We need a six-axis motion platform for labs that calibrate magnetometers and compasses. They want to shake and turn an instrument without the machine showing up in the reading. That means no motors, magnets, solenoids or carbon steel within 9 m of the platform's centre. It carries 500 kg and has to accelerate it at 0.5 g in any direction. From mid-travel, one move at a time, they want 240 mm of heave in total, 150 mm sideways each way, 15 degrees of tilt and 25 degrees of yaw each way. Heave speed is 200 mm/s.

The platform, moving, must stay inside a 1.8 m square centred on it. The payload face can't be more than 900 mm off the floor when parked, because they load from a trolley. The lab's hoist is good for 250 kg, and the bare platform has to go in on it in one lift. Fixtures use M10 screws every 30 degrees on 500 and 600 mm circles, and on a 700 mm circle wherever there is plate for them. The floor takes M12 stainless studs. The plant end of the hall has cooling water and a 400 V three-phase supply good for an 11 kW motor. If the power or any other feed to the platform fails, the load must stay up. The emergency stop should be category 1 to IEC 60204-1. The site puts a guard round the platform and supplies the controller.

We'd sell about five a year, and I want the build cost under €95,000. It's our own machining and sheet-metal shop, so no money for patterns or dies. Our boring heads reach only about 100 mm, and big panels don't fit the tumbler, so their edges get broken by hand.

The designer's answer:

**Moving half a tonne with no motor nearby**

The 9 m rule decides the drive. Electric legs put magnets beside the instrument. Air at 0.7 MPa needs ten times the piston area of oil at 7 MPa, so a 50 mm bore becomes 158 mm, and air is springy. I choose oil, with pump and servo valves in a station whose front stands 10.3 m from the centre.

Stacked slides and gimbals would carry one another's weight and stand tall. Six equal cylinders between a base and a plate share the load and need only one leg design, which also suits the cost aim.

**How long a leg must be**

The lower joints lie about 650 mm from the centre and the upper ones 350 mm, in pairs 106 mm apart. Between joints a leg measures 716 mm closed. With 220 mm of stroke it reaches 936 mm.

Each leg spans 482.5 mm in plan, so the joint planes stand √(716² − 482.5²) = 529 mm apart at the bottom and 802 mm at the top: 273 mm of heave. From mid-stroke, a 15 degree tilt stretches the worst leg to √(482² + 763²) = 902 mm. A 150 mm shift stretches it to 922 mm and 25 degrees of yaw to 923 mm. All stay inside the stroke, and the pistons stop before the joints do.

**Force and oil for each leg**

Payload and about 70 kg of moving parts, at 1.5 g, weigh 8.4 kN. At the lowest level pose, where the legs lie flattest, each carries 8.4 / (6 × 0.739) = 1.9 kN. Mixed strokes are worse: I estimate 3.1 kN at rest, so 4.7 kN at 1.5 g, and allow for it in either direction. A 40 mm bore with a 28 mm rod pulls only 4.5 kN. The 50 mm bore pushes 13.7 kN and pulls 9.4 kN.

The hollow rod, 28 mm outside and 9.5 mm inside, would buckle at π² × 193,000 × 29,800 / 936² = 65 kN even if it were the whole leg.

At 200 mm/s a leg takes 24 L/min going out and 16 L/min coming in. Six legs shaking in a sine with that peak average 76 L/min, so I buy an 80 L/min pump. At 7 MPa that is 9.3 kW of oil power, from an 11 kW motor. Two 10 L accumulators cover a fast heave, which briefly takes more.

**Joints without bearing steel**

Steel rolling bearings are magnetic, and spherical plain bearings don't swing far enough. Each leg end gets a cross with two 25 mm journals in PTFE-lined bronze bushes. At full push a bush sees 6,870 / (25 × 25) = 11 MPa. The cross is 316 stainless. Its weakest section, the 27 mm shaft at the foot of the cone, sees 6,870 × 32.3 / 1,932 = 115 MPa. Braking a runaway leg at the top of its stroke, at 14 MPa, can briefly load the rod with 14 × π/4 × (50² − 33²) = 15.5 kN, which makes it 130 MPa.

On a flat base the lower second pivots would stand at about 37 degrees when parked, out of 44. A 25 degree wedge under each lower bracket brings that to 13 degrees. It also lets one bracket serve all six places, which saves programs and set-ups.

A bracket is milled from solid aluminium. Our boring heads can't cross its 172 mm, so the seats are bored from each side off the same datums, the sole and one flank. The seats open upward and small bridges close them, so a cross drops in complete. Caps carry the bushes, and shims under their flanges set the end float.

**Cylinders that stop softly and stay up**

The barrel is bought as honed 316 tube, so we machine only its ends and a bleeder's seat. That seat leaves 3.7 mm of wall. At the 140 bar allowed for a cushioned stop, nominal hoop stress there is 14 × 25 / 3.7 = 95 MPa. The edge of the bleeder's hole sees about 2.5 times that, some 240 MPa, above annealed 316's 205 MPa yield. Braking reaches only 80 bar at this end, or 135 MPa, but fatigue must be worked out before the pressure test. Bottom caps, heads, forks and rods are turned and milled from 316; gland and piston are bronze.

Bosses on the piston enter the end pieces and throttle the oil over the last 20 mm. Ball checks let oil back in, so a leg can leave its stop.

Lock valves under the servo valves shut when supply pressure falls. They can't help if a line breaks, so each cylinder port also holds a burst valve that shuts at about 300 mm/s. Relief valves protect the locked oil as it warms, and needle valves let the platform down by hand.

Position comes from a conductive-plastic potentiometer inside the rod, because the usual magnetostrictive sensor needs a magnet.

**Plate and base on a 250 kg hoist**

Aluminium 6061-T6 is non-magnetic, light and quick to cut. Titanium would break the cost aim. The top plate is 24 mm thick and the base 15.88 mm. Six milled feet lift the base so that the hoses pass underneath. Both plates are cut from stock, as five a year pays for no casting pattern.

**Ten metres of pipe**

Twelve 19 mm stainless pipes run on nine cross members. Rigid pipe swells less than hose, so on these lines hose is kept to the moving ends. It is braided with aramid, not steel. Ball valves isolate the lines, with a drip tray under the middle row. Six sensor cables follow hoses and pipes, each feeding a 10 kΩ track from 10 V, so a sound cable carries at most 1 mA.

**A steel station, because it may be**

Beyond 9 m carbon steel is allowed, so the housing is folded mild steel, cheaper than aluminium or stainless. Its outlines stay simple, as their edges are broken by hand. Power unit, servo valves, lock valves and fittings are bought. We mill three manifolds, each for two legs. Doors in the back and both flanks reach the filter, valves and pipe nuts.

**Putting it together**

Every platform part is first screened with a magnetometer. Legs are built and pressure-tested on the bench, dropped into the lower brackets and closed in. The top plate with its brackets comes down onto the upper crosses. On site the empty station is anchored, the pipes are laid from it toward the platform, and the power unit is craned in. Hoses, flushing and bleeding follow. Worn journal bushes come out with their caps, with the plate propped but not lifted off.

**Check against the brief**

- 500 kg at 0.5 g: upward, an estimated 4.7 kN a leg against 9.4 kN. Sideways isn't shown: leg forces in mixed poses must be worked out with the payload's height, which the buyer must give, then tested under load.
- Travel, each move alone from mid-stroke: met. Heave 273 mm in total (240 asked), shift 170 mm (150), tilt 21 degrees (15), yaw 28 degrees (25). Combined moves reach less.
- Heave at 200 mm/s: needs at most 171 mm/s from a leg rated at 200; to be tested.
- 1.8 m square: met. The base is 1,515 by 1,312 mm and reaches at most 800 mm toward any side of the square; the plate's corners, 535 mm out, reach 705 mm of the 900 when shifted.
- Payload face when parked: met, 817 mm against 900.
- One lift of 250 kg: about 200 kg estimated; to be weighed.
- Nothing forbidden within 9 m: met by layout and materials for all but the bought stop pendant, whose springs and contacts are to be screened. Cold-worked screws can still be faintly magnetic, and a turning aluminium plate carries eddy currents, so the field must be mapped at rest and moving.
- Fixture holes: met; three holes on the 700 mm circle are left out, as the plate would end 1.4 mm past their threads.
- M12 floor studs: met at base and station by 14 mm holes, missed at the cross members, whose 11 mm holes must grow to 14.
- Supply of 400 V for an 11 kW motor: met. The cooler needs 15 L/min of water, which the site must confirm.
- Load held after power loss or a broken line, and the category 1 stop: provided for, to be tested. A leak too slow to shut a burst valve lets the load sink: missed, until each cylinder port has a pilot-operated check valve.
- €95,000: not costed; prices and shop hours must be added up first. Shared brackets, bought honed tube, cutting from stock and the steel station serve it.

The main trade-off is the remote valves. Each line's pipes hold about 1.65 L of oil against 0.43 L swept in the cylinder, which softens the legs and slows their response. Their resonance under 500 kg is still to be calculated before release. One pipe span, behind the drip tray, is 1.9 m long and needs watching for vibration. A pipe that cracks there sprays oil at 7 MPa, so a tenth cross member must go in halfway before the pipe run is released. The model still has only nine. The legs can crush a hand, so the platform relies on the site's guard.

design.py (build123d, millimetres) builds the pieces and their assembly, and ends with product, the parts list, where each made piece names the folder of its shop programs. Its other words: bodies: what moves as one, the first standing still; joins: how the copies of a body hold; joints: a tree, each at 0 in the pose drawn; stops: copies that meet at the end of a range; loops: pins that close a linkage; cables: drawn only; order: each copy with the way it comes from, and how far; show: about six seconds of the product at work; carries: the load of its use; yearly: how many are made in a year; spec: the ratings, loads, sizes and flows of such a product; drives: what moves each axis; tools: tool points with their payload. Part 1 of 4:

FILE: design.py
"""Non-magnetic six-axis motion platform: a hydraulic Stewart platform, its pipe run and its remote valve station."""

import math
from functools import cache

from build123d import *


# Threads and holes
PITCH = {4: 0.7, 5: 0.8, 6: 1, 8: 1.25, 10: 1.5, 12: 1.75}
CORE = {4: 3.3, 5: 4.2, 6: 5, 8: 6.8, 10: 8.5, 12: 10.2}
CLEAR = {4: 4.5, 5: 5.5, 6: 6.6, 8: 9, 10: 11, 12: 13.5}
HEAD = {4: (7, 3), 5: (8.5, 4), 6: (10, 5), 8: (13, 6), 10: (16, 8), 12: (18, 10)}  # ISO 4762: head diameter, key
FINE = 1.5  # pitch of all large threads
RELIEF = 3  # width of their undercuts
PORT_D, PORT_PITCH, PORT_CORE, PORT_DEEP, PORT_FACE = 16.66, 1.337, 15, 14.5, 29  # ISO 228 G3/8, with its spot face
NUT_THREAD = 22  # ISO 8434-1 24 degree cone, 15L: M22 x 1.5
OIL_WAY = 10
SLIP = 0.05  # comes off the shaft of each running or sliding fit
RUN = 0.03  # f7: comes off the ground shafts that turn in the joints' bushes
PRESS = 0.02  # goes onto the joints' pins, and comes off the hole for a dowel, which has an oversize of its own besides
BREAK, SHEET_BREAK = 0.5, 0.3  # chamfers on the cut edges of solid pieces and of sheet
POINT, TWIST_POINT = 140, 118  # of carbide drills and of the drill press's
CORD, CORD_DEEP, CORD_WIDE = 2.5, 2, 3.2  # static O-rings and their grooves

# Base and feet
DECK = 100  # top of the base; the hoses pass under it
BASE_T, BASE_BEVEL = 15.88, 2
BASE_R, BASE_EDGE = 800, 258
OPENING_R, OPENING_EDGE = 586, 168
ANCHOR_D, ANCHOR_X, ANCHORS_R = 14, 122.5, (612, 733)
ANCHORS = [(s * ANCHOR_X, -r) for s in (-1, 1) for r in ANCHORS_R]
JACK_THREAD, JACKS = 10, [(s * 114.5, -769) for s in (-1, 1)]
FOOT_L, FOOT_W, FOOT_RAKE = 151, 38, 40  # one under each pair of anchor holes
FOOT_R, FOOT_H = sum(ANCHORS_R) / 2, DECK - BASE_T
FOOT_ANCHORS = [(0, FOOT_R - r) for r in ANCHORS_R]
FOOT_SCREWS, FOOT_GRIP, FOOT_THREAD_DEEP, FOOT_DRILL_DEEP = [(0, s * 22) for s in (-1, 1)], 41, 10.5, 12.5  # M6

# Wedge
WEDGE_R, WEDGE_W, WEDGE_H, WEDGE_ANGLE = 673, 168, 45, 25
WEDGE_SCREWS = [(s * 45, y) for s in (-1, 1) for y in (-57, 8)]  # M10
WEDGE_DOWELS = [(s * 68, -20) for s in (-1, 1)]
WEDGE_THREAD_DEEP = 22
DOWEL_D, DOWEL_L, DOWEL_DEEP = 8, 20, 11
DOWEL_SLOT_L = 10  # the first dowel of a pair locates in a reamed hole; the second only clocks, in a slot that points at the first

# Joint bracket, above and below alike
BRACKET_W, BRACKET_L, BRACKET_H, BRACKET_FLOOR, CHEEK = 168, 172, 90, 15, 27
GAP = BRACKET_L - 2 * CHEEK
CHEEK_Y = (BRACKET_L - CHEEK) / 2
PAIR, AXIS_H, SEAT_D = 106, 58.5, 40
SPLIT_H, POST_W, SEAM, BRACKET_CORNER = 71, 16, 0.6, 11
BRIDGE_SCREW_X, BRIDGE_THREAD_DEEP = 19, 15
BRIDGE_H = BRACKET_H - SPLIT_H
FLOOR_SCREWS = [(sx * 68, sy * 40) for sx in (-1, 1) for sy in (-1, 1)]  # M8
FLOOR_THREAD_DEEP = 17.5
FLOOR_DOWELS = [(0, s * 32) for s in (-1, 1)]
RIB_SCREWS_H = (32, 53)  # M6
RIB_T, RIB_L, RIB_H, RIB_THREAD_DEEP = 15, GAP - 0.1, 50, 17
SINK_D, SINK_DEEP = 11, 7  # counterbore for ISO 4762 M6

# Bearing cap and cross
CAP_W, CAP_T, CAP_CORNER, CAP_BOSS, CAP_H, CAP_SPIGOT = 52, 8, 4, 42, 23, 28
CAP_SCREWS = [(sx * 20, sy * 20) for sx in (-1, 1) for sy in (-1, 1)]  # M5
JOURNAL_D, BUSH_D, BUSH_L = 25, 28, 25  # ISO 3547 wrapped bush, which runs dry; it is sold oversize and takes its bore from an H7 seat
DISC_HOLE, DISC_D, DISC_T, DISC_Z, DISC_PROUD = 12, 24, 1.5, 1.2, 0.3  # ISO 6525 thrust washer, which comes out through the bush
SHIM_D, SHIM_T, END_FLOAT = 50, 0.3, 0.02  # DIN 988 shims under each cap's flange, changed in steps of 0.05 until this float is left
CAP_FLOOR, BUSH_STOP = DISC_Z + DISC_T, DISC_Z + DISC_PROUD
CAP_UNDERCUT = (SEAT_D - 1, -2, 2)  # lets the shim lie flat
DUST_D, DUST_L = 32, 4
CROSS_HALF = BRACKET_L / 2 + SHIM_T + DISC_Z - END_FLOAT
CROSS_SHOULDER = BRACKET_L / 2 - CAP_SPIGOT - 1
CROSS_SHAFT, CROSS_BOSS, CROSS_BOSS_L, CROSS_CONE, CROSS_FLATS = 27, 42, 30, 28, 28  # the cones hold the stress to 115 MPa at the full push
PIN_D, PIN_HEAD_D, PIN_HEAD_H, PIN_THREAD, PIN_THREAD_L = 20, 24, 9, 12, 12
PIN_KEY, PIN_KEY_DEEP = 8, 5.5
EYE_NEAR, EYE_FAR, PIN_RAMP = 20.5, 19.5, 1.3  # the pin is stepped, so that it passes the bushes and is tight in both eyes
PIN_BUSH_D, PIN_BUSH_L, PIN_BUSH_FLANGE, PIN_BUSH_T = 23, 11.5, 30, 1.5  # ISO 3547 flanged bush, in an H7 seat
PIN_BUSH_R, EYE_CHAMFER = 1.5, 1.7  # the bend under its flange, and the chamfer that clears it
WASHER_T = 2.5

# Fork and its flange
FORK_W, FORK_R, FORK_D, FORK_L, NECK_D = 54, 26, 68, 82, 30
FORK_SHOULDER, FORK_TOP = 41, 58
SLOT_W, SLOT_FLOOR, SLOT_R = CROSS_FLATS + 2 * PIN_BUSH_T + 0.2, 45, 8.5  # the floor clears the cross to 44.9 degrees of pitch
EAR = (FORK_W - SLOT_W) / 2
PIN_L = FORK_W  # the washer seats on the shoulder, so the nut cannot close the fork
STUD_D, STUD_L, STUD_CORE = 20, 22, 18.5  # M20 x 1.5, tightened to 60 N m
FORK_THREAD_DEEP = 26
TENON_L, TENON_W, TENON_R, TENON_H = 22, 18, 5, 6  # clocks the cylinder to its lower fork
FORK_SCREW, FORK_SINK_D, FORK_SINK_DEEP = 12, 20, 12.5  # tightened to 55 N m
FLANGE_W, FLANGE_T, FLANGE_D = 54, 9, 72
FLANGE_SCREWS = [(sx * 20, sy * 20) for sx in (-1, 1) for sy in (-1, 1)]  # M6
FLANGE_THREAD_DEEP = 13

# Cylinder, ISO 3320: 50 mm bore, 28 mm rod, 7 MPa
BORE, ROD_D, STROKE, PRESSURE = 50, 28, 220, 7
BARREL_D, BARREL_L, BARREL_THREAD, BARREL_THREAD_L = 60.3, 358, 60, 22
END_D, RING_H, BOTTOM_H, HEAD_H = 94, 17, 67, 56
RING_GAP = 1  # between the lower ring and the bottom cap
RING_THREAD_L = RING_H + 3 * RING_GAP
TIE_R = 38.5
TIES = [(TIE_R * math.cos(math.radians(a)), TIE_R * math.sin(math.radians(a))) for a in range(0, 360, 60)]  # M8
TIE_SINK_D, TIE_SINK_DEEP = 14, 9
SPOT = 1.8  # depth of the ports' spot faces
BOTTOM_SPIGOT, BOTTOM_GROOVE, BOTTOM_LAND, BOTTOM_NOSE_D = 14, 2, 8, 46
BOTTOM_PORT_Z, BOTTOM_PLUG_Z, SOCKET_Z = 35, 40, 10
CUSHION_D, CUSHION_FLOOR, HEAD_CUSHION_D, HEAD_CUSHION_TOP = 30, 26, 33, 10
CUSHION_L, CUSHION_GAP, CUSHION_TAPER, CUSHION_TAPER_L = 20, 0.2, 0.2, 5  # the gap is wider than the play of guide rings and spigot together
CUSHION_BAR = 140  # peak pressure as they brake a runaway leg from 400 mm/s, to 80 at the bottom or 140 at the top
STOP_LAND, STOP_RELIEF = 2.5, 0.8  # the piston stops on a narrow land, so that oil reaches the rest of its face
CHECK_BALL, CHECK_SEAT_D, CHECK_SEAT_R = 8, 4, 20.5  # a ball check behind each end's plug lets oil in past the cushion
CHECK_SPRING_D, CHECK_WIRE = 6, 0.4  # it opens at 0.3 bar
BYPASS_D, BYPASS_IN = 3.5, 1  # the way from the ball to the piston's face, and how far it runs into the ball's bore
BOTTOM_BYPASS_R, BOTTOM_BYPASS_LEAN, HEAD_BYPASS_R, HEAD_BYPASS_LEAN = 18.5, 6, 19.5, 4
BURST_SEAT, HEAD_BURST_SEAT, BURST_L = 13, 11, 9  # hose-burst valves in both G3/8 ports, behind the adapter and the banjo bolt
BURST_THREAD_DEEP, HEAD_BURST_THREAD_DEEP = (seat + BURST_L + RELIEF for seat in (BURST_SEAT, HEAD_BURST_SEAT))
POCKET_D, POCKET_DEEP, POCKET_BORE, SENSOR_SEAT, SENSOR_FLANGE_T, WIRE_WAY = 24, 17, 16, 18, 3, 7
SOCKET_THREAD, SOCKET_PITCH, SOCKET_CORE, SOCKET_DEEP, SOCKET_FACE = 10, 0.75, 9.3, 14, 15  # M8 sensor socket
PLUG_THREAD, PLUG_PITCH, PLUG_CORE, PLUG_L, PLUG_DEEP, PLUG_SINK, PLUG_SINK_DEEP = 10, 1, 9, 8, 10, 15, 3.5  # DIN 908 M10 x 1
BLEED_THREAD, BLEED_DEEP, BLEED_FACE, BLEED_SPOT = 6, 8, 12, 1
BARREL_BLEED_Z, NOTCH_W, NOTCH_DEEP, NOTCH_HOLE = 10, 14, 6, 10
BLEED_SEAT_D, BLEED_SEAT_R, BLEED_PITCH, BLEED_CORE, BLEED_STUD = 9, 28.7, 0.75, 5.3, 3.5  # the lower bleeder's seat, under the roots of the barrel's thread
HEAD_SPIGOT, HEAD_GROOVE, CHAMBER_D, CHAMBER_TOP = 24, -18, 37, 31
HEAD_PORT_Z, HEAD_PLUG_Z, HEAD_BLEED_Z = 19, 20, 35
NOSE_D, NOSE_H = 60, 28
GLAND_THREAD, GLAND_CORE, GLAND_THREAD_L, GLAND_NECK_D, GLAND_NECK_L, SLEEVE_D, GLAND_L = 42, 40.4, 10.5, 40, 3.5, 34, 42
GLAND_BORE, GLAND_PILOT = GLAND_NECK_D + 2 * CORD_DEEP, 4  # the pilot centres the gland, and keeps its O-ring below the lead-in
GLAND_MOUTH, GLAND_MOUTH_L = 45.5, 2.1  # 20 degree lead-in, wider than the fitted O-ring
GLAND_NECK_Z = -GLAND_PILOT - GLAND_NECK_L
BUFFER_D, BUFFER_Z, BUFFER_W = 35.3, 1, 3.2  # ISO 7425-2 housing
CUP_D, CUP_Z, CUP_W = 36, 9, 6.3  # ISO 5597 housing
WIPER_D, WIPER_W, WIPER_LIP_D, WIPER_LIP = 36, 5, 33.5, 2  # ISO 6195 type A housing
WIPER_Z = NOSE_H - WIPER_LIP - WIPER_W
HOOK_D, HOOK_DEEP, HOOK_Z, HOOK_ANGLES = 5, 4, 17, (55, 235)
PISTON_D, PISTON_PILOT, PISTON_THREAD_DEEP, PISTON_HOLE = 49.6, 33, 27, 10
PISTON_L = BARREL_L - BOTTOM_SPIGOT - HEAD_SPIGOT - STROKE
PISTON_SEAT = PISTON_L + CUSHION_L - PISTON_PILOT
PISTON_ROOM, PISTON_GROOVE = 34, PISTON_SEAT + 4
GLIDE_D, GLIDE_W = 39, 4.2  # ISO 7425-1 housing
GLIDE_Z = (PISTON_L - GLIDE_W) / 2
GUIDE_D, GUIDE_W = 47, 9.7  # housing for 1.5 mm guide tape
GUIDES_Z = (9, PISTON_L - 9 - GUIDE_W)
SPANNER_R, SPANNER_D, SPANNER_DEEP = 19.5, 5, 5
ROD_L, ROD_BORE, ROD_FLATS, ROD_FLAT_L, ROD_FLAT_OFF = 375, 9.5, 24, 24, 6
ROD_TAP, ROD_TAP_CORE, ROD_TAP_DEEP = 12, 10.5, 14  # M12 x 1.5
PROBE_D, PROBE_L = 7, 380

# Stations along a leg, from its lower joint
Z_BOTTOM = FORK_L + FLANGE_T
Z_BARREL = Z_BOTTOM + BOTTOM_H
Z_HEAD = Z_BARREL + BARREL_L
Z_GLAND = Z_HEAD + HEAD_H
CLOSED = Z_BARREL + BOTTOM_SPIGOT + PISTON_SEAT + ROD_L + FORK_L

# Side line on the under side of a leg
PORT_Y = END_D / 2 - SPOT
BANJO_D, BANJO_W, BANJO_SPOUT, BANJO_STUD, BONDED_T = 42, 30, 26, 10, 2
TUBE_Y = PORT_Y + BONDED_T + BANJO_W / 2
TUBE_D, TUBE_WALL, WELD_SOCKET = 15.88, 2, 8
ELBOW_Z, ELBOW_SPOUT, ELBOW_STUB = 182, 22, 34
TUBE_Z = ELBOW_Z + ELBOW_SPOUT - WELD_SOCKET
TUBE_L = Z_HEAD + HEAD_PORT_Z - BANJO_SPOUT + WELD_SOCKET - TUBE_Z
CLIP_Z, CLIP_T, CLIP_WALL, CLIP_WEB, CLIP_SLIT, CLIP_BLEND, CLIP_SCREW_Y = 279, 7.94, 3, 20, 1, 5, 43.5
ADAPTER_L, NUT_GRIP, HOSE_END_L, HOSE_D = 21, 10, 60, 20

# Top plate
TOP_Z, TOP_T, TOP_R, TOP_EDGE, TOP_HOLE, TOP_BEVEL = DECK + 693, 24, 524, 218, 400, 2
TOP_JOINT_R = 346
PAYLOAD_THREAD, PAYLOAD_RINGS, PAYLOAD_STEP = 10, (250, 300, 350), 30
PAYLOAD_KG = 500

# Pipe run
LINES, LINE_PITCH, RACK_X = 12, 75, 25
LINES_X = [(n - (LINES - 1) / 2) * LINE_PITCH for n in range(LINES)]
PIPE_D, PIPE_WALL = 19.05, 2.1
MEMBER_L, MEMBER_W, MEMBER_H = 1030, 38.1, 19.05
CLAMP_W, CLAMP_L, CLAMP_H, CLAMP_BOLTS, COVER_T = 50, 30, 18, 33, 3  # DIN 3015-1, group 3
PIPE_Z = MEMBER_H + CLAMP_H
ROWS_Y = (830, 2075, 2540, 4450, 5550, 6650, 7750, 8850, 9950)
MEMBER_ANCHOR_D, MEMBER_ANCHOR_X = 11, 490  # for the site's M10 floor anchors
HOSE_VALVE_Y, LINE_VALVE_Y, STATION_VALVE_Y = 592, 2340, 10100
UNION_Y = (LINE_VALVE_Y + STATION_VALVE_Y) / 2
VALVE_L, VALVE_W, VALVE_H, VALVE_STUB, VALVE_STOP, VALVE_END, VALVE_BORE, BALL_D, STEM_D = 50, 36, 38, 45, 37, 57, 13, 22, 10
LEVER_L, LEVER_OUT, FITTING_AF = 104, 45, 30
NEAR_PIPE_L = LINE_VALVE_Y - HOSE_VALVE_Y - 2 * VALVE_STOP
FAR_PIPE_L = UNION_Y - LINE_VALVE_Y - 2 * VALVE_STOP
SENSED = (0, 2, 5, 6, 9, 11)  # the lines that a sensor cable follows
STOP_LINE, CABLE_HOLE = 10, 7  # the line that the stop pendant's lead follows
CABLED = (*SENSED, STOP_LINE)
PENDANT_AT, PENDANT_W, PENDANT_H, PENDANT_ENTRY, PENDANT_GLAND = (950, 3900), 68, 53, 13.5, 24  # hand-held emergency stop, laid down outside the guard
LEAD_D, LEAD_TURNS, LEAD_COIL_R, LEAD_PITCH = 4, 10, 110, 8  # its 12 m of free lead, coiled round it
LEAD_ROW, P_CLIP_X, P_CLIP_THREAD_DEEP = 4, 466, 12  # the cross member on which a P-clip grips the lead
P_CLIP_W, P_CLIP_T, P_CLIP_BEND, P_CLIP_HOLE, P_CLIP_REACH, P_CLIP_END, P_CLIP_H, P_CLIP_WASHER_T = 10, 1.2, 1, 4.4, 10, 15, 2.6, 0.8
TRAY_T, TRAY_RIM, TRAY_R = 1.9, 18, 2
TRAY_L = ROWS_Y[2] - ROWS_Y[1] - MEMBER_W

# Valve station
STATION_Y, STATION_W, STATION_D = 10300, 1100, 800
SHEET, BEND_R, RETURN = 2.28, 3, 30
SKIRT_H, HOOD_FRONT, HOOD_H, HOOD_LEDGE, HOOD_SLOPE = 545, 968, 1158, 6, 28
HOOD_RUN = (HOOD_H - HOOD_FRONT) / math.tan(math.radians(HOOD_SLOPE))
BELT_Z, BELT_H, BELT_PLAY = 502, 88, 0.8
WINDOW_W, WINDOW_Z, WINDOW_H, WINDOW_R = 880, 10, 52, 5
PAN_T, PAN_W, PAN_D, PAN_CORNER = 6.35, STATION_W - 2 * SHEET - 1.4, STATION_D - 2 * SHEET - 1.2, 6
PAN_Y = SHEET + PAN_D / 2
PAN_ANCHORS, PAN_JACKS = ([(s * 500, y) for s in (-1, 1) for y in ys] for ys in ((45, 440), (85, 400)))
PAN_JACK_THREAD = 12  # takes eye bolts to lift the empty station, and screws to level it before it is packed and anchored
BACK_SCREWS = [(s * (STATION_W / 2 - 17), z) for z in (60, 480, 610, 1090) for s in (-1, 1)]
BACK_THREAD, CLINCH_HOLE, BACK_CLEAR = 5, 6.4, 6.5  # self-clinching nuts
KEYHOLE_D, KEYHOLE_DROP, WATER_HOLE = 11, 12, 32  # the back panel hangs on its two top screws
BACK_OPENING, BACK_OPENING_Z = (620, 720), 740  # to the filler, level glass, filter, gauge and accumulators
SIDE_OPENING, SIDE_OPENING_Y, SIDE_OPENING_Z = (330, 360), 255, 290  # to the valves, the pipe nuts and the board
DOOR_EDGE, DOOR_LAP, DOOR_R = 6.5, 12, 5  # a door's edge lies DOOR_EDGE from its hinges' axis
DOOR_SWINGS = (146, 180, 180)  # the back door opens as far as the motor inlet, the side doors flat
HINGE_D, HINGE_L, HINGE_PIN, HINGE_LIFT, HINGE_RISE, HINGE_INSET = 10, 50, 6, 18, 5.5, 50  # weld-on lift-off hinges
LATCH_THREAD, LATCH_FLATS, LATCH_L, LATCH_INSET, CAM_L, CAM_W, CAM_T = 22, 20, 18, 33, 45, 19, 3  # quarter-turn latches
STRAP_STUDS_X = (-25, 55)  # a door's earth lead runs between studs on wall and door, so far from its hinges
GRIP_L, GRIP_W, GRIP_DEEP, GRIPS_Y, GRIP_Z = 120, 45, 25, (230, 570), 800  # recessed handles in the hood's flanks
EARTH_THREAD, EARTH_Y, SKIRT_EARTH_Z, HOOD_EARTH_Z, PANEL_EARTH_AT, LUG_T, LUG_L = 6, 700, 440, 700, (-420, 1110), 1, 18  # self-clinching studs
ENTRY_THREAD, ENTRIES = 12, [(LINES_X[n] - 16, 85) for n in CABLED]  # glands of the sensor cables and the pendant's lead
VENTS, VENT_L, VENT_W = [(x, 22 * n) for x in (-170, 0, 170) for n in range(16)], 150, 8  # from the middle of the back door
STOP_AT, CONTROL_AT, INLET_AT = (420, 1020), (420, 900), (-420, 1020)
STOP_THREAD, CONTROL_THREAD, CONTROL_PITCH, INLET_THREAD = 22, 38.1, 1.411, 50  # IEC 60947-5-1; MIL-DTL-26482 shell 22, 1 1/2-18 UNEF; M50
MANIFOLD_L, MANIFOLD_D, MANIFOLD_H, MANIFOLD_Y = 280, 124, 70, 110
MANIFOLDS_X = [n * 4 * LINE_PITCH for n in (-1, 0, 1)]
MANIFOLD_SCREWS, MANIFOLD_SINK = [(s * 130, y) for s in (-1, 1) for y in (14, 50)], 16  # M6
SERVO_X, SERVO_Y = (-LINE_PITCH, LINE_PITCH), 88
SERVO_AB, SERVO_PT, SERVO_PORT = 8.75, 10.4, 7  # ISO 4401 size 03 mounting face; seen from above, A is left, B right, T at the top and P at the bottom
SERVO_SCREWS = [(-21.5, -15.5), (19, -16.25), (19, 16.25), (-21.5, 15.5)]  # ISO 4401 size 03, M5
SERVO_PIN, SERVO_PIN_HOLE, SERVO_PIN_DEEP = (11.5, -16.25), 4, 4  # ISO 4401 size 03, hole G
SERVO_THREAD_DEEP, SERVO_FLANGE, SANDWICH_W, SANDWICH_H = 10, 22, 46, 40
VALVE_STUD_L, VALVE_STUD_IN, VALVE_STUD_THREAD, VALVE_NUT_H, VALVE_NUT_THREAD = 160, 8, 20, 16, 12  # M5 stud kit for three sandwich plates
WORK_Z = PIPE_Z - PAN_T
GALLERIES = {"T": (SERVO_Y + 16, 20, -35), "P": (SERVO_Y - 16, 46, 35)}  # y, z, and x of the feed port
STUD_UNION_L, STUD_UNION_STOP = 34, 14
STUB_PIPE_L = STATION_Y + MANIFOLD_Y - STUD_UNION_STOP - STATION_VALVE_Y - VALVE_STOP
PACK_Y, PACK_SCREWS = 625, [(sx * 490, sy * 120) for sx in (-1, 1) for sy in (-1, 1)]
PACK_PORT_Y, PACK_PORT_Z, PACK_FOOT_T = -215, 290, 6
PACK_HOLE = 7  # ISO 273 coarse for M6, as the feet of a welded tank lie a metre apart
COOLER_X, WATER_Z, WATER_D = 385, (520, 740), 26.44  # ISO 228 G3/4 stubs for the cooling water
BOARD_W, BOARD_H, BOARD_T, BOARD_X, BOARD_Z, BOARD_HOLE, STANDOFF_D, STANDOFF_L = 200, 100, 1.6, 320, 380, 3.2, 4.2, 8
BOARD_SCREWS = [(x, y) for x in (-94, 0, 94) for y in (-28, 44)]
SENSOR_TERMINALS = [(-84 + 31 * n, -44) for n in range(6)]
VALVE_TERMINALS = [(x + 14.5, y) for x, y in SENSOR_TERMINALS]
SUPPLY_TERMINAL, SENSOR_SUPPLY_TERMINAL, CONTROL_HEADER = (-93, -14), (-94, 14), (45, 41)

UP = (Align.CENTER, Align.CENTER, Align.MIN)
DOWN = (Align.CENTER, Align.CENTER, Align.MAX)


def contour(*corners):
    """Radius and height along a turned outline. A corner is (diameter, z), or (diameter, z, chamfer)."""
    spots, points = [Vector(c[0] / 2, c[1]) for c in corners], []
    for k, (corner, spot) in enumerate(zip(corners, spots)):
        if len(corner) == 2:
            points.append(spot)
        else:
            points += [spot + (spots[n % len(spots)] - spot).normalized() * corner[2] for n in (k - 1, k + 1)]
    return [(p.X, p.Y) for p in points]


def half(*corners):
    """The half section of a turned piece, to be revolved about Z."""
    with BuildSketch(Plane.XZ) as section:
        Polygon(*contour(*corners), align=None)
    return section.sketch


def band(inner, outer, z, width):
    """The half section of a groove or a plain ring."""
    return half((inner, z), (outer, z), (outer, z + width), (inner, z + width))


@cache
def hole(*steps, point=POINT):
    """A hole from z = 0 downward, in steps of (diameter, depth), that ends in the drill's point."""
    corners, top = [(0, 0)], 0
    for d, depth in steps:
        corners += [(d, -top), (d, -depth)]
        top = depth
    with BuildPart() as tool:
        revolve(half(*corners, (0, -top - d / 2 / math.tan(math.radians(point / 2)))), Axis.Z)
    return tool.part


def tapped(d, depth, point=POINT):
    """A blind tapped hole, drilled three pitches deeper than its thread."""
    return hole((d, depth), (CORE[d], depth + 3 * PITCH[d]), point=point)


@cache
def lead_in(d, by=BREAK):
    """The chamfer at the mouth of a bore that goes down from z = 0."""
    with BuildPart() as tool:
        Cone(d / 2 - by, d / 2 + by, 2 * by, align=DOWN)
    return tool.part


def facing(at, way):
    """A place whose z points along way."""
    return Plane(at, z_dir=way).location


def mouths(points, top=None, sole=None):
    """Where upright holes leave a piece whose faces lie at these heights."""
    return [facing((x, y, z), (0, 0, way)) for z, way in ((top, 1), (sole, -1)) if z is not None for x, y in points]


def cut_triangle(radius, edge, turn=0):
    """The six corners of a triangle whose tips are cut off at this radius; one tip points to -y."""
    return [tuple(Vector(s * edge / 2, -radius).rotate(Axis.Z, turn + 120 * k))[:2] for k in range(3) for s in (-1, 1)]


def thrice(points, radius=0, turn=0):
    """Points about a place that lies radius out toward -y, at all three corners."""
    return [tuple(Vector(x, y - radius).rotate(Axis.Z, turn + 120 * k))[:2] for k in range(3) for x, y in points]


def hexagon(across_flats, z=0):
    with BuildSketch(Plane.XY.offset(z)) as section:
        RegularPolygon(across_flats / 2, 6, major_radius=False)
    return section.sketch


# ---------------------------------------------------------------- base, brackets and top plate

SLOPE = Pos(0, 0, WEDGE_H) * Rot(-WEDGE_ANGLE, 0, 0)  # a bracket's seat on its wedge
PAYLOAD_HOLES = [tuple(Vector(0, -r).rotate(Axis.Z, a))[:2] for r in PAYLOAD_RINGS for a in range(0, 360, PAYLOAD_STEP)
                 if r < PAYLOAD_RINGS[-1] or a % 120]  # the long edges leave no room for three of the outer ring
FOOT_HOLES = [facing((x, y, -BASE_T), (0, 0, -1)) for x, y in thrice([(s * ANCHOR_X, y) for s in (-1, 1) for _, y in FOOT_SCREWS], FOOT_R)]


def dowel_hole(d):
    """Blind, so that the dowel cannot work out."""
    return hole((d, DOWEL_DEEP), (DOWEL_D - 0.2, DOWEL_DEEP + 1))


def dowel_slot(dowels):
    """The slot for the second of these two dowels."""
    first, second = map(Vector, dowels)
    with BuildSketch() as slot:
        with Locations(second):
            SlotOverall(DOWEL_SLOT_L, DOWEL_D, rotation=(second - first).get_angle(Vector(1, 0)))
    return slot.sketch


def make_base():
    """Its top face is z = 0."""
    with BuildPart() as base:
        with BuildSketch():
            Polygon(*cut_triangle(BASE_R, BASE_EDGE), align=None)
            Polygon(*cut_triangle(OPENING_R, OPENING_EDGE), align=None, mode=Mode.SUBTRACT)
        extrude(amount=-BASE_T)
        chamfer(base.faces().sort_by(Axis.Z)[-1].outer_wire().edges(), BASE_BEVEL)
        sole, *_, top = base.faces().sort_by(Axis.Z)
        chamfer(sole.edges() + top.inner_wires()[0].edges(), BREAK)
        for d, points in ((ANCHOR_D, thrice(ANCHORS)), (JACK_THREAD, thrice(JACKS)), (CLEAR[10], thrice(WEDGE_SCREWS, WEDGE_R))):
            with Locations(*points):
                Hole(d / 2)
        for d, places in ((ANCHOR_D, mouths(thrice(ANCHORS), 0)), (JACK_THREAD, mouths(thrice(JACKS), 0, -BASE_T))):
            with Locations(*places):
                add(lead_in(d), mode=Mode.SUBTRACT)
        with Locations(*thrice(WEDGE_DOWELS, WEDGE_R)):
            add(hole((DOWEL_D - PRESS, DOWEL_DEEP), point=TWIST_POINT), mode=Mode.SUBTRACT)
        with Locations(*FOOT_HOLES):
            add(hole((6, FOOT_THREAD_DEEP), (CORE[6], FOOT_DRILL_DEEP), point=TWIST_POINT), mode=Mode.SUBTRACT)
    return base.part


def make_foot():
    """Two floor studs pass through it and clamp it between base and floor; a pinch bar goes under its raked ends"""
    with BuildPart() as foot:
        Box(FOOT_W, FOOT_L, FOOT_H, align=UP)
        chamfer(foot.edges().filter_by(Axis.X).group_by(Axis.Z)[0], FOOT_RAKE)
        with Locations(*FOOT_ANCHORS):
            Hole(ANCHOR_D / 2)
        with Locations(*[facing((x, y, 0), (0, 0, -1)) for x, y in FOOT_SCREWS]):
            CounterBoreHole(CLEAR[6] / 2, SINK_D / 2, FOOT_H - FOOT_GRIP)
    return foot.part


def make_wedge():
    rise = WEDGE_W / 2 * math.tan(math.radians(WEDGE_ANGLE))
    with BuildPart() as wedge:
        with BuildSketch(Plane.YZ):
            Polygon((-WEDGE_W / 2, 0), (WEDGE_W / 2, 0), (WEDGE_W / 2, WEDGE_H - rise), (-WEDGE_W / 2, WEDGE_H + rise), align=None)
        extrude(amount=WEDGE_W / 2, both=True)
        with Locations(*[facing((x, y, 0), (0, 0, -1)) for x, y in WEDGE_SCREWS]):
            add(tapped(10, WEDGE_THREAD_DEEP), mode=Mode.SUBTRACT)
        with Locations(*[SLOPE * Pos(*p) for p in FLOOR_SCREWS]):
            add(tapped(8, FLOOR_THREAD_DEEP), mode=Mode.SUBTRACT)
        with Locations(facing(WEDGE_DOWELS[0], (0, 0, -1))):
            add(dowel_hole(DOWEL_D), mode=Mode.SUBTRACT)
        extrude(dowel_slot(WEDGE_DOWELS), amount=DOWEL_DEEP, mode=Mode.SUBTRACT)
        with Locations(*[SLOPE * Pos(*p) for p in FLOOR_DOWELS]):
            add(dowel_hole(DOWEL_D - PRESS), mode=Mode.SUBTRACT)
    return wedge.part


def make_bracket():
    """A channel with two seats in each cheek; above SPLIT_H the seats are closed by bridges."""
    with BuildPart() as bracket:
        Box(BRACKET_W, BRACKET_L, SPLIT_H, align=UP)
        Box(POST_W, BRACKET_L, BRACKET_H, align=UP)
        with Locations((0, 0, BRACKET_FLOOR)):
            Box(BRACKET_W, GAP, BRACKET_H, align=UP, mode=Mode.SUBTRACT)
        with BuildSketch(Plane.XZ):
            with Locations(*[(s * PAIR / 2, AXIS_H) for s in (-1, 1)]):
                Circle(SEAT_D / 2)
                with Locations(*[p for p in CAP_SCREWS if p[1] < 0]):
                    Circle(5 / 2)
        extrude(amount=BRACKET_L / 2, both=True, mode=Mode.SUBTRACT)
        for end in (-1, 1):
            with Locations(*[facing((s * PAIR / 2, end * BRACKET_L / 2, AXIS_H), (0, end, 0)) for s in (-1, 1)]):
                add(lead_in(SEAT_D), mode=Mode.SUBTRACT)
            with Locations(*[facing((0, end * BRACKET_L / 2, z), (0, end, 0)) for z in RIB_SCREWS_H]):
                add(hole((SINK_D, SINK_DEEP), (CLEAR[6], CHEEK + 1)), mode=Mode.SUBTRACT)
            with Locations(*[(s * BRIDGE_SCREW_X, end * CHEEK_Y, SPLIT_H) for s in (-1, 1)]):
                add(tapped(6, BRIDGE_THREAD_DEEP), mode=Mode.SUBTRACT)
        for d, points in ((CLEAR[8], FLOOR_SCREWS), (DOWEL_D, FLOOR_DOWELS[:1])):
            with Locations(*points):
                Hole(d / 2)
        extrude(dowel_slot(FLOOR_DOWELS), amount=BRACKET_FLOOR, mode=Mode.SUBTRACT)  # the rib covers it
    return bracket.part


# A bridge's origin is the middle of its seat; x points away from the bracket's post.
BRIDGE_X0, BRIDGE_X1 = POST_W / 2 + SEAM - PAIR / 2, (BRACKET_W - PAIR) / 2
BRIDGE_Z0, BRIDGE_Z1 = SPLIT_H - AXIS_H, BRACKET_H - AXIS_H
BRIDGE_OUTLINE = [(BRIDGE_X0, BRIDGE_Z0), (BRIDGE_X1, BRIDGE_Z0), (BRIDGE_X1, BRIDGE_Z1 - BRACKET_CORNER), (BRIDGE_X1 - BRACKET_CORNER, BRIDGE_Z1), (BRIDGE_X0, BRIDGE_Z1)]
BRIDGE_SEAT = SEAT_D + 0.3  # the bracket alone centres the cap
BRIDGE_SCREW = (BRIDGE_SCREW_X - PAIR / 2, 0, BRIDGE_Z1)


def make_bridge():
    with BuildPart() as bridge:
        with BuildSketch(Plane.XZ):
            Polygon(*BRIDGE_OUTLINE, align=None)
            Circle(BRIDGE_SEAT / 2, mode=Mode.SUBTRACT)
            with Locations(*[p for p in CAP_SCREWS if p[1] > 0]):
                Circle(5 / 2, mode=Mode.SUBTRACT)
        extrude(amount=CHEEK / 2, both=True)
        with Locations(BRIDGE_SCREW):
            CounterBoreHole(CLEAR[6] / 2, SINK_D / 2, SINK_DEEP)
    return bridge.part


def make_rib():
    with BuildPart() as rib:
        Box(RIB_T, RIB_L, RIB_H, align=UP)
        with Locations(*[facing((0, end * RIB_L / 2, z - BRACKET_FLOOR), (0, end, 0)) for end in (-1, 1) for z in RIB_SCREWS_H]):
            add(tapped(6, RIB_THREAD_DEEP, TWIST_POINT), mode=Mode.SUBTRACT)
    return rib.part


TOP_DOWELS = [facing((x, y, 0), (0, 0, -1)) for x, y in thrice(FLOOR_DOWELS, TOP_JOINT_R, 60)]
TOP_THREADS = [(PAYLOAD_THREAD, PAYLOAD_HOLES), (8, thrice(FLOOR_SCREWS, TOP_JOINT_R, 60))]


def make_top_plate():
    with BuildPart() as plate:
        with BuildSketch():
            Polygon(*cut_triangle(TOP_R, TOP_EDGE, 60), align=None)
        extrude(amount=TOP_T)
        chamfer(plate.edges().group_by(Axis.Z)[-1], TOP_BEVEL)
        Hole(TOP_HOLE / 2)
        sole, *_, top = plate.faces().sort_by(Axis.Z)
        chamfer(sole.edges() + top.inner_wires()[0].edges(), BREAK)
        for d, points in TOP_THREADS:
            with Locations(*points):
                Hole(d / 2)
            with Locations(*mouths(points, TOP_T, 0)):
                add(lead_in(d), mode=Mode.SUBTRACT)
        with Locations(*TOP_DOWELS):
            add(hole((DOWEL_D - PRESS, DOWEL_DEEP), point=TWIST_POINT), mode=Mode.SUBTRACT)
    return plate.part


# ---------------------------------------------------------------- universal joints

CAP_OUTSIDE = [(SEAT_D - SLIP, -CAP_SPIGOT, 1), (SEAT_D - SLIP, 0), (CAP_BOSS, 0), (CAP_BOSS, CAP_H, 1), (0, CAP_H)]
CAP_INSIDE = [(0, CAP_FLOOR), (DISC_D + 0.2, CAP_FLOOR), (DISC_D + 0.2, BUSH_STOP), (BUSH_D, BUSH_STOP),
              (BUSH_D, DUST_L - CAP_SPIGOT, BREAK), (DUST_D, DUST_L - CAP_SPIGOT), (DUST_D, -CAP_SPIGOT, BREAK)]


def make_bearing_cap():
    """The flange bears on its shim at z = 0."""
    with BuildPart() as cap:
        with BuildSketch() as flange:
            Rectangle(CAP_W, CAP_W)
            chamfer(flange.vertices(), CAP_CORNER)
            Circle(DUST_D / 2, mode=Mode.SUBTRACT)
        extrude(amount=CAP_T)
        revolve(half(*CAP_OUTSIDE, *CAP_INSIDE), Axis.Z)
        revolve(band(CAP_UNDERCUT[0], SEAT_D, *CAP_UNDERCUT[1:]), Axis.Z, mode=Mode.SUBTRACT)
        with Locations(*CAP_SCREWS):
            Hole(CLEAR[5] / 2)
    return cap.part


CROSS_END = [(CROSS_BOSS, CROSS_BOSS_L / 2), (CROSS_SHAFT, CROSS_BOSS_L / 2 + CROSS_CONE), (CROSS_SHAFT, CROSS_SHOULDER),
             (JOURNAL_D - RUN, CROSS_SHOULDER), (JOURNAL_D - RUN, CROSS_HALF, 1), (0, CROSS_HALF)]


def make_cross():
    """The journals lie along z, the fork's pin along x."""
    with BuildPart() as cross:
        revolve(half(*[(d, -z, *edge) for d, z, *edge in CROSS_END[::-1]], *CROSS_END), Axis.Z)
        Box(CROSS_FLATS, 2 * CROSS_BOSS, 2 * CROSS_HALF, mode=Mode.INTERSECT)
        with Locations(Rot(0, 90, 0)):
            Hole(PIN_BUSH_D / 2)
        with Locations(*[facing((s * CROSS_FLATS / 2, 0, 0), (s, 0, 0)) for s in (-1, 1)]):
            add(lead_in(PIN_BUSH_D, EYE_CHAMFER), mode=Mode.SUBTRACT)
    return cross.part


PIN_STEPS = (EAR - PIN_L + 0.2, 0.2 - EAR)  # where the two ramps begin
PIN_SHANK = [(EYE_FAR + PRESS, -PIN_L, 0.8), (EYE_FAR + PRESS, PIN_STEPS[0]), (PIN_D - RUN, PIN_STEPS[0] + PIN_RAMP),
             (PIN_D - RUN, PIN_STEPS[1]), (EYE_NEAR + PRESS, PIN_STEPS[1] + PIN_RAMP), (EYE_NEAR + PRESS, 0)]
PIN_TIP = [(0, -PIN_L - PIN_THREAD_L), (PIN_THREAD, -PIN_L - PIN_THREAD_L, 1.2), (PIN_THREAD, -PIN_L)]
PIN_HEAD = [(PIN_HEAD_D, 0), (PIN_HEAD_D, PIN_HEAD_H, 1.5), (0, PIN_HEAD_H)]
PIN_RUN_OUT = 2.3  # plain, under the washer
PIN_PILOT = PIN_KEY_DEEP + 1


def make_pin():
    with BuildPart() as pin:
        revolve(half(*PIN_TIP, *PIN_SHANK, *PIN_HEAD), Axis.Z)
        with Locations((0, 0, PIN_HEAD_H)):
            add(hole((PIN_KEY + 0.1, PIN_PILOT)), mode=Mode.SUBTRACT)
        extrude(hexagon(PIN_KEY, PIN_HEAD_H), amount=-PIN_KEY_DEEP, mode=Mode.SUBTRACT)
    return pin.part


FORK_OUTSIDE = [(0, -FORK_R), (FORK_D, -FORK_R), (FORK_D, FORK_SHOULDER), (FORK_D - 2 * (FORK_TOP - FORK_SHOULDER), FORK_TOP), (NECK_D, FORK_TOP), (NECK_D, FORK_L, BREAK), (0, FORK_L)]


@cache
def fork_body():
    """The pin lies along x through the origin, its head at +x; the neck points to +z."""
    with BuildPart() as fork:
        revolve(half(*FORK_OUTSIDE), Axis.Z)
        with BuildSketch(Plane.YZ):
            Circle(FORK_R)
            Rectangle(2 * FORK_R, FORK_L, align=(Align.CENTER, Align.MIN))
        extrude(amount=FORK_W / 2, both=True, mode=Mode.INTERSECT)
        with BuildSketch(Plane.XZ):
            RectangleRounded(SLOT_W, 2 * SLOT_FLOOR, SLOT_R)
        extrude(amount=FORK_D / 2, both=True, mode=Mode.SUBTRACT)
        for s, eye in ((1, EYE_NEAR), (-1, EYE_FAR)):
            with Locations(facing((s * FORK_W / 2, 0, 0), (s, 0, 0))):
                Hole(eye / 2, FORK_W / 2)
                add(lead_in(eye), mode=Mode.SUBTRACT)
    return fork.part


def make_fork():
    """Screws onto the rod, which is free to turn."""
    with BuildPart() as fork:
        add(fork_body())
        with Locations((0, 0, FORK_L)):
            add(hole((STUD_D, FORK_THREAD_DEEP), (STUD_CORE, FORK_THREAD_DEEP + 3 * FINE)), mode=Mode.SUBTRACT)
    return fork.part


TENON_POCKET_DEEP = TENON_H + 0.5  # so that the neck's face seats


def tenon(play=0, z=0):
    with BuildSketch(Plane.XY.offset(z)) as section:
        RectangleRounded(TENON_L - play, TENON_W - play, TENON_R)
    return section.sketch


def make_lower_fork():
    """Its pocket takes the flange's tenon, so that the cylinder's ports face down; one screw from the slot holds it"""
    with BuildPart() as fork:
        add(fork_body())
        extrude(tenon(z=FORK_L), amount=-TENON_POCKET_DEEP, mode=Mode.SUBTRACT)
        with Locations(facing((0, 0, SLOT_FLOOR - SLOT_R), (0, 0, -1))):
            CounterBoreHole(CLEAR[FORK_SCREW] / 2, FORK_SINK_D / 2, SLOT_R + FORK_SINK_DEEP)
    return fork.part


SPIGOT_TOP = FLANGE_T + POCKET_DEEP - SENSOR_FLANGE_T - 0.1  # short, so that the flange seats first
FLANGE_OUTSIDE = [(0, 0), (FLANGE_D, 0), (FLANGE_D, FLANGE_T), (POCKET_D - SLIP, FLANGE_T), (POCKET_D - SLIP, SPIGOT_TOP, BREAK)]
FLANGE_INSIDE = [(POCKET_BORE, SPIGOT_TOP), (POCKET_BORE, FLANGE_T + 2), (0, FLANGE_T + 2)]
WIRE_NOTCH = FLANGE_T + SOCKET_Z - WIRE_WAY / 2


def make_fork_flange():
    """Carries the lower fork on its tenon; its spigot holds the sensor in."""
    with BuildPart() as flange:
        revolve(half(*FLANGE_OUTSIDE, *FLANGE_INSIDE), Axis.Z)
        Box(FLANGE_W, FLANGE_W, SPIGOT_TOP, align=UP, mode=Mode.INTERSECT)
        extrude(tenon(SLIP), amount=-TENON_H)
        chamfer(flange.edges().group_by(Axis.Z)[0], BREAK)
        Hole(FORK_SCREW / 2)
        with Locations(*FLANGE_SCREWS):
            Hole(CLEAR[6] / 2)
        with Locations((0, POCKET_D / 2, WIRE_NOTCH)):  # way for the sensor's wires
            Box(WIRE_WAY, POCKET_D, POCKET_DEEP, align=UP, mode=Mode.SUBTRACT)
    return flange.part


# ---------------------------------------------------------------- cylinder; ports face +y, plugs and bleeders -y

def on_side(side, z, diameter=END_D):
    return facing((0, side * diameter / 2, z), (0, side, 0))


def port(through, deep):
    return hole((PORT_FACE, SPOT), (PORT_D, SPOT + deep), (PORT_CORE, through))


CHECK_BORE_DEEP = END_D / 2 - CHECK_SEAT_R - (PLUG_CORE - CHECK_SEAT_D) / 2 / math.tan(math.radians(POINT / 2))
CHECK_BALL_R = CHECK_SEAT_R + math.sqrt(CHECK_BALL ** 2 - CHECK_SEAT_D ** 2) / 2
CHECK_SPRING_Z = math.sqrt(CHECK_BALL ** 2 - (CHECK_SPRING_D - 2 * CHECK_WIRE) ** 2) / 2  # from the ball's centre
CHECK_SPRING_L = END_D / 2 - PLUG_SINK_DEEP - PLUG_L - CHECK_BALL_R - CHECK_SPRING_Z


def check_hole(through):
    """For plug, spring and ball; the ball is struck once to coin its seat."""
    with BuildPart() as tool:
        add(hole((PLUG_SINK, PLUG_SINK_DEEP), (PLUG_THREAD, PLUG_SINK_DEEP + PLUG_DEEP), (PLUG_CORE, CHECK_BORE_DEEP)))
        add(hole((CHECK_SEAT_D, through)))
    return tool.part


def bypass(radius, lean, face_z, plug_z):
    """Place and depth of the drilling from a stop face to its ball check; it leans outward as it goes in."""
    way, angle = math.copysign(1, face_z - plug_z), math.radians(lean)
    return facing((0, -radius, face_z), (0, math.sin(angle), way * math.cos(angle))), (abs(face_z - plug_z) - PLUG_CORE / 2 + BYPASS_IN) / math.cos(angle)


BOTTOM_STOP = BOTTOM_H + BOTTOM_SPIGOT
BOTTOM_OUTSIDE = [(END_D, 0, 1), (END_D, BOTTOM_H, BREAK), (BORE - SLIP, BOTTOM_H), (BORE - SLIP, BOTTOM_H + BOTTOM_LAND),
                  (BOTTOM_NOSE_D, BOTTOM_H + BOTTOM_LAND + 3), (BOTTOM_NOSE_D, BOTTOM_STOP - STOP_RELIEF, BREAK), (CUSHION_D + 2 * STOP_LAND, BOTTOM_STOP)]
BOTTOM_INSIDE = [(CUSHION_D, BOTTOM_STOP, BREAK), (CUSHION_D, CUSHION_FLOOR), (SENSOR_SEAT, CUSHION_FLOOR), (SENSOR_SEAT, POCKET_DEEP, 0.8),
                 (POCKET_D, POCKET_DEEP), (POCKET_D, 0, BREAK)]
BOTTOM_BYPASS, BOTTOM_BYPASS_DEEP = bypass(BOTTOM_BYPASS_R, BOTTOM_BYPASS_LEAN, BOTTOM_STOP, BOTTOM_PLUG_Z)
SPIGOT_GROOVE_D = BORE - 2 * CORD_DEEP
BOTTOM_THROUGH, POCKET_THROUGH, HEAD_THROUGH = (END_D - CUSHION_D) / 2 + 3, (END_D - POCKET_D) / 2 + 2, (END_D - CHAMBER_D) / 2 + 3


def make_bottom_cap():
    with BuildPart() as cap:
        revolve(half(*BOTTOM_OUTSIDE, *BOTTOM_INSIDE), Axis.Z)
        revolve(band(SPIGOT_GROOVE_D, BORE, BOTTOM_H + BOTTOM_GROOVE, CORD_WIDE), Axis.Z, mode=Mode.SUBTRACT)
        with Locations(*[facing((x, y, 0), (0, 0, -1)) for x, y in TIES]):
            CounterBoreHole(CLEAR[8] / 2, TIE_SINK_D / 2, TIE_SINK_DEEP)
        with Locations(*[facing((x, y, 0), (0, 0, -1)) for x, y in FLANGE_SCREWS]):
            add(tapped(6, FLANGE_THREAD_DEEP), mode=Mode.SUBTRACT)
        with Locations(on_side(1, BOTTOM_PORT_Z)):
            add(port(BOTTOM_THROUGH, BURST_THREAD_DEEP), mode=Mode.SUBTRACT)
        with Locations(on_side(1, SOCKET_Z)):
            add(hole((SOCKET_FACE, SPOT), (SOCKET_THREAD, SPOT + SOCKET_DEEP), (SOCKET_CORE, POCKET_THROUGH)), mode=Mode.SUBTRACT)
        with Locations(on_side(-1, BOTTOM_PLUG_Z)):
            add(check_hole(BOTTOM_THROUGH), mode=Mode.SUBTRACT)
        with Locations(BOTTOM_BYPASS):
            add(hole((BYPASS_D, BOTTOM_BYPASS_DEEP), point=TWIST_POINT), mode=Mode.SUBTRACT)
            Hole(BYPASS_D / 2, 1)
    return cap.part


BARREL_MOUTH = [(BORE + 1.2, 0), (BORE, 1.8)]  # lead-in for the seals
BARREL_END = [(BARREL_THREAD, 0, 1), (BARREL_THREAD, BARREL_THREAD_L), (BARREL_D, BARREL_THREAD_L + 1)]


def make_barrel():
    """The lower bleeder screws into its wall and seals on a spot face."""
    end = [*BARREL_MOUTH[::-1], *BARREL_END]
    with BuildPart() as barrel:
        revolve(half(*end, *[(d, BARREL_L - z, *edge) for d, z, *edge in end[::-1]]), Axis.Z)
        with Locations(on_side(-1, BARREL_BLEED_Z, BARREL_D)):
            add(hole((BLEED_SEAT_D, BARREL_D / 2 - BLEED_SEAT_R), (BLEED_THREAD, BARREL_D - BORE)), mode=Mode.SUBTRACT)
    return barrel.part


RING_OUTSIDE = [(END_D, 0, BREAK), (END_D, RING_H, 1.5)]
RING_INSIDE = [(BARREL_THREAD, RING_H, BREAK), (BARREL_THREAD, 0, BREAK)]

def make_upper_ring():
    """Screwed onto the barrel, then backed off until the ports line up; the barrel's end stands up to 0.25 proud of z = 0 and is drawn flush"""
    with BuildPart() as ring:
        revolve(half(*RING_OUTSIDE, *RING_INSIDE), Axis.Z)
        with Locations(*TIES):
            Hole(8 / 2)
    return ring.part


NOTCH_Z = BARREL_BLEED_Z - RING_GAP


def make_lower_ring():
    """Screwed on until its hole lies over the bleeder's seat, 0.25 to 1.75 from the barrel's end. It clears both bleeder and cap, so its screws press the barrel onto the cap."""
    with BuildPart() as ring:
        add(make_upper_ring())
        with BuildSketch(Plane.XZ.offset(END_D / 2)):  # notch round the bleeder
            SlotCenterPoint((0, RING_H + NOTCH_Z), (0, NOTCH_Z), NOTCH_W)
        extrude(amount=-NOTCH_DEEP, mode=Mode.SUBTRACT)
        with Locations(on_side(-1, NOTCH_Z)):
            Hole(NOTCH_HOLE / 2, END_D / 4)
    return ring.part


GLAND_THREAD_TOP = HEAD_H + GLAND_NECK_Z
GLAND_THREAD_END = GLAND_THREAD_TOP - GLAND_THREAD_L
HEAD_OUTSIDE = [(HEAD_CUSHION_D + 2 * STOP_LAND, -HEAD_SPIGOT), (BORE - 2, STOP_RELIEF - HEAD_SPIGOT), (BORE - SLIP, STOP_RELIEF + 3 - HEAD_SPIGOT), (BORE - SLIP, 0),
                (END_D, 0, BREAK), (END_D, HEAD_H, 1)]
HEAD_INSIDE = [(GLAND_MOUTH, HEAD_H), (GLAND_BORE, HEAD_H - GLAND_MOUTH_L), (GLAND_BORE, GLAND_THREAD_TOP),
               (GLAND_THREAD, GLAND_THREAD_TOP), (GLAND_THREAD, GLAND_THREAD_END), (GLAND_CORE, GLAND_THREAD_END), (GLAND_CORE, CHAMBER_TOP), (CHAMBER_D, CHAMBER_TOP, BREAK),
               (CHAMBER_D, HEAD_CUSHION_TOP), (HEAD_CUSHION_D, HEAD_CUSHION_TOP), (HEAD_CUSHION_D, -HEAD_SPIGOT, BREAK)]
HEAD_BYPASS, HEAD_BYPASS_DEEP = bypass(HEAD_BYPASS_R, HEAD_BYPASS_LEAN, -HEAD_SPIGOT, HEAD_PLUG_Z)
HEAD_UNDERCUT = (GLAND_THREAD + 0.5, GLAND_THREAD_END - RELIEF, RELIEF)


def make_head():
    """The barrel's end bears on z = 0."""
    with BuildPart() as head:
        revolve(half(*HEAD_OUTSIDE, *HEAD_INSIDE), Axis.Z)
        revolve(band(SPIGOT_GROOVE_D, BORE, HEAD_GROOVE, CORD_WIDE), Axis.Z, mode=Mode.SUBTRACT)
        revolve(band(ROD_D, *HEAD_UNDERCUT), Axis.Z, mode=Mode.SUBTRACT)
        with Locations(*TIES):
            Hole(CLEAR[8] / 2)
        with Locations(on_side(1, HEAD_PORT_Z)):
            add(port(HEAD_THROUGH, HEAD_BURST_THREAD_DEEP), mode=Mode.SUBTRACT)
        with Locations(on_side(-1, HEAD_PLUG_Z)):
            add(check_hole(HEAD_THROUGH), mode=Mode.SUBTRACT)
        with Locations(HEAD_BYPASS):
            add(hole((BYPASS_D, HEAD_BYPASS_DEEP), point=TWIST_POINT), mode=Mode.SUBTRACT)
            Hole(BYPASS_D / 2, 1)
        with Locations(on_side(-1, HEAD_BLEED_Z)):
            add(hole((BLEED_FACE, BLEED_SPOT), (BLEED_THREAD, BLEED_SPOT + BLEED_DEEP), (CORE[BLEED_THREAD], HEAD_THROUGH)), mode=Mode.SUBTRACT)
    return head.part


GLAND_OUTSIDE = [(SLEEVE_D, -GLAND_L, BREAK), (SLEEVE_D, GLAND_NECK_Z - GLAND_THREAD_L), (GLAND_THREAD, GLAND_NECK_Z - GLAND_THREAD_L, 1), (GLAND_THREAD, -GLAND_PILOT),
                 (GLAND_BORE - SLIP, -GLAND_PILOT, 0.2), (GLAND_BORE - SLIP, 0), (NOSE_D, 0, BREAK), (NOSE_D, NOSE_H, 1)]
GLAND_INSIDE = [(WIPER_LIP_D, NOSE_H, 0.3), (WIPER_LIP_D, WIPER_Z), (ROD_D, WIPER_Z, 0.3), (ROD_D, -GLAND_L, BREAK)]
GLAND_GROOVES = [(BUFFER_D, BUFFER_Z, BUFFER_W), (CUP_D, CUP_Z, CUP_W), (WIPER_D, WIPER_Z, WIPER_W)]
HOOKS = [Rot(0, 0, a) * facing((NOSE_D / 2, 0, HOOK_Z), (1, 0, 0)) for a in HOOK_ANGLES]


def make_gland():
    """Bronze rod guide; its shoulder bears on the head at z = 0."""
    with BuildPart() as gland:
        revolve(half(*GLAND_OUTSIDE, *GLAND_INSIDE), Axis.Z)
        revolve(band(GLAND_NECK_D, NOSE_D, GLAND_NECK_Z, GLAND_NECK_L), Axis.Z, mode=Mode.SUBTRACT)
        for groove in GLAND_GROOVES:
            revolve(band(ROD_D - 1, *groove), Axis.Z, mode=Mode.SUBTRACT)
        with Locations(*HOOKS):  # for a hook spanner
            add(hole((HOOK_D, HOOK_DEEP), point=TWIST_POINT), mode=Mode.SUBTRACT)
    return gland.part


def cushion(bore, root, way):
    """The outline of a tapered boss that enters this bore, from its root to its tip."""
    d = bore - CUSHION_GAP
    return [(d, root), (d, root + way * (CUSHION_L - CUSHION_TAPER_L)), (d - CUSHION_TAPER, root + way * CUSHION_L, 1)]


PISTON_OUTSIDE = [*cushion(CUSHION_D, 0, -1)[::-1], (PISTON_D, 0, 1), (PISTON_D, PISTON_L, 1), *cushion(HEAD_CUSHION_D, PISTON_L, 1)]
PISTON_INSIDE = [(ROD_D, PISTON_L + CUSHION_L, 0.8), (ROD_D, PISTON_SEAT), (STUD_D, PISTON_SEAT), (STUD_D, PISTON_SEAT - PISTON_THREAD_DEEP),
                 (STUD_CORE, PISTON_SEAT - PISTON_THREAD_DEEP), (STUD_CORE, PISTON_SEAT - PISTON_ROOM), (PISTON_HOLE, PISTON_SEAT - PISTON_ROOM), (PISTON_HOLE, -CUSHION_L, 1)]
PISTON_GROOVES = [(GUIDE_D, GUIDES_Z[0], GUIDE_W), (GLIDE_D, GLIDE_Z, GLIDE_W), (GUIDE_D, GUIDES_Z[1], GUIDE_W)]
PISTON_INNER_GROOVE = (ROD_D + 2 * CORD_DEEP, PISTON_GROOVE, CORD_WIDE)


def make_piston():
    """Its lower stop face is z = 0; the bosses at both ends are cushions"""
    with BuildPart() as piston:
        revolve(half(*PISTON_OUTSIDE, *PISTON_INSIDE), Axis.Z)
        for d, z, width in PISTON_GROOVES:
            revolve(band(d, BORE, z, width), Axis.Z, mode=Mode.SUBTRACT)
        revolve(band(STUD_D, *PISTON_INNER_GROOVE), Axis.Z, mode=Mode.SUBTRACT)
        with Locations(*[facing((s * SPANNER_R, 0, 0), (0, 0, -1)) for s in (-1, 1)]):
            add(hole((SPANNER_D, SPANNER_DEEP)), mode=Mode.SUBTRACT)
    return piston.part


STUD_UNDERCUT = STUD_D - 2.3
ROD_END = [(ROD_D - SLIP, 3), (ROD_D - 2.2, 0), (STUD_D, 0), (STUD_D, -STUD_L, 1.2)]  # with a lead-in for the seals
ROD_END_INSIDE = [(ROD_TAP, -STUD_L), (ROD_TAP, ROD_TAP_DEEP - STUD_L), (ROD_TAP_CORE, ROD_TAP_DEEP - STUD_L),
                  (ROD_TAP_CORE, ROD_TAP_DEEP + 3 * FINE - STUD_L), (ROD_BORE, ROD_TAP_DEEP + 3 * FINE - STUD_L + 0.2)]


def make_rod():
    """Hollow for the sensor's probe; the piston bears on z = 0 and the fork on z = ROD_L."""
    end = [*ROD_END, *ROD_END_INSIDE]
    with BuildPart() as rod:
        revolve(half(*end, *[(d, ROD_L - z, *edge) for d, z, *edge in end[::-1]]), Axis.Z)
        for z in (-RELIEF, ROD_L):
            revolve(band(STUD_UNDERCUT, ROD_D, z, RELIEF), Axis.Z, mode=Mode.SUBTRACT)
        with Locations(*[(s * ROD_FLATS, 0, ROD_L - ROD_FLAT_OFF) for s in (-1, 1)]):  # spanner flats
            Box(ROD_FLATS, ROD_D, ROD_FLAT_L, align=DOWN, mode=Mode.SUBTRACT)
    return rod.part


def tube(d, wall, length):
    with BuildPart() as piece:
        with BuildSketch():
            Circle(d / 2)
            Circle(d / 2 - wall, mode=Mode.SUBTRACT)
        extrude(amount=length)
    return piece.part


def make_side_tube():
    return tube(TUBE_D, TUBE_WALL, TUBE_L)


CLIP_BORES = [((0, 0), BARREL_D + 0.2), ((0, TUBE_Y), TUBE_D + SLIP)]  # the large eye clears the paint


def make_tube_clip():
    """One of two like halves; one screw through the web draws them onto barrel and tube, and springs their arms until the slit shuts."""
    with BuildPart() as clip:
        with BuildSketch() as outline:
            Circle(BARREL_D / 2 + CLIP_WALL)
            Rectangle(CLIP_WEB, TUBE_Y, align=(Align.CENTER, Align.MIN))
            fillet(outline.vertices().filter_by(lambda v: 0 < v.Y < TUBE_Y - 1), CLIP_BLEND)
            with Locations((0, TUBE_Y)):
                Circle(TUBE_D / 2 + CLIP_WALL)
            for at, d in CLIP_BORES:
                with Locations(at):
                    Circle(d / 2, mode=Mode.SUBTRACT)
            with Locations((CLIP_SLIT / 2, 0)):
                Rectangle(BARREL_D, 4 * TUBE_Y, align=(Align.MAX, Align.CENTER), mode=Mode.SUBTRACT)
        extrude(amount=CLIP_T)
        with Locations(facing((0, CLIP_SCREW_Y, CLIP_T / 2), (1, 0, 0))):
            Hole(CLEAR[4] / 2)
    return clip.part


# ---------------------------------------------------------------- pipe run and valve station

def make_near_pipe():
    return tube(PIPE_D, PIPE_WALL, NEAR_PIPE_L)


def make_far_pipe():
    return tube(PIPE_D, PIPE_WALL, FAR_PIPE_L)


def make_stub_pipe():
    return tube(PIPE_D, PIPE_WALL, STUB_PIPE_L)


CLAMP_HOLES_X = [x + s * CLAMP_BOLTS / 2 for x in LINES_X for s in (-1, 1)]
MEMBER_ANCHORS = [(s * MEMBER_ANCHOR_X, 0) for s in (-1, 1)]
CABLE_MOUTHS = [[facing((LINES_X[n], s * MEMBER_W / 2, MEMBER_H / 2), (0, s, 0)) for n in CABLED] for s in (1, -1)]
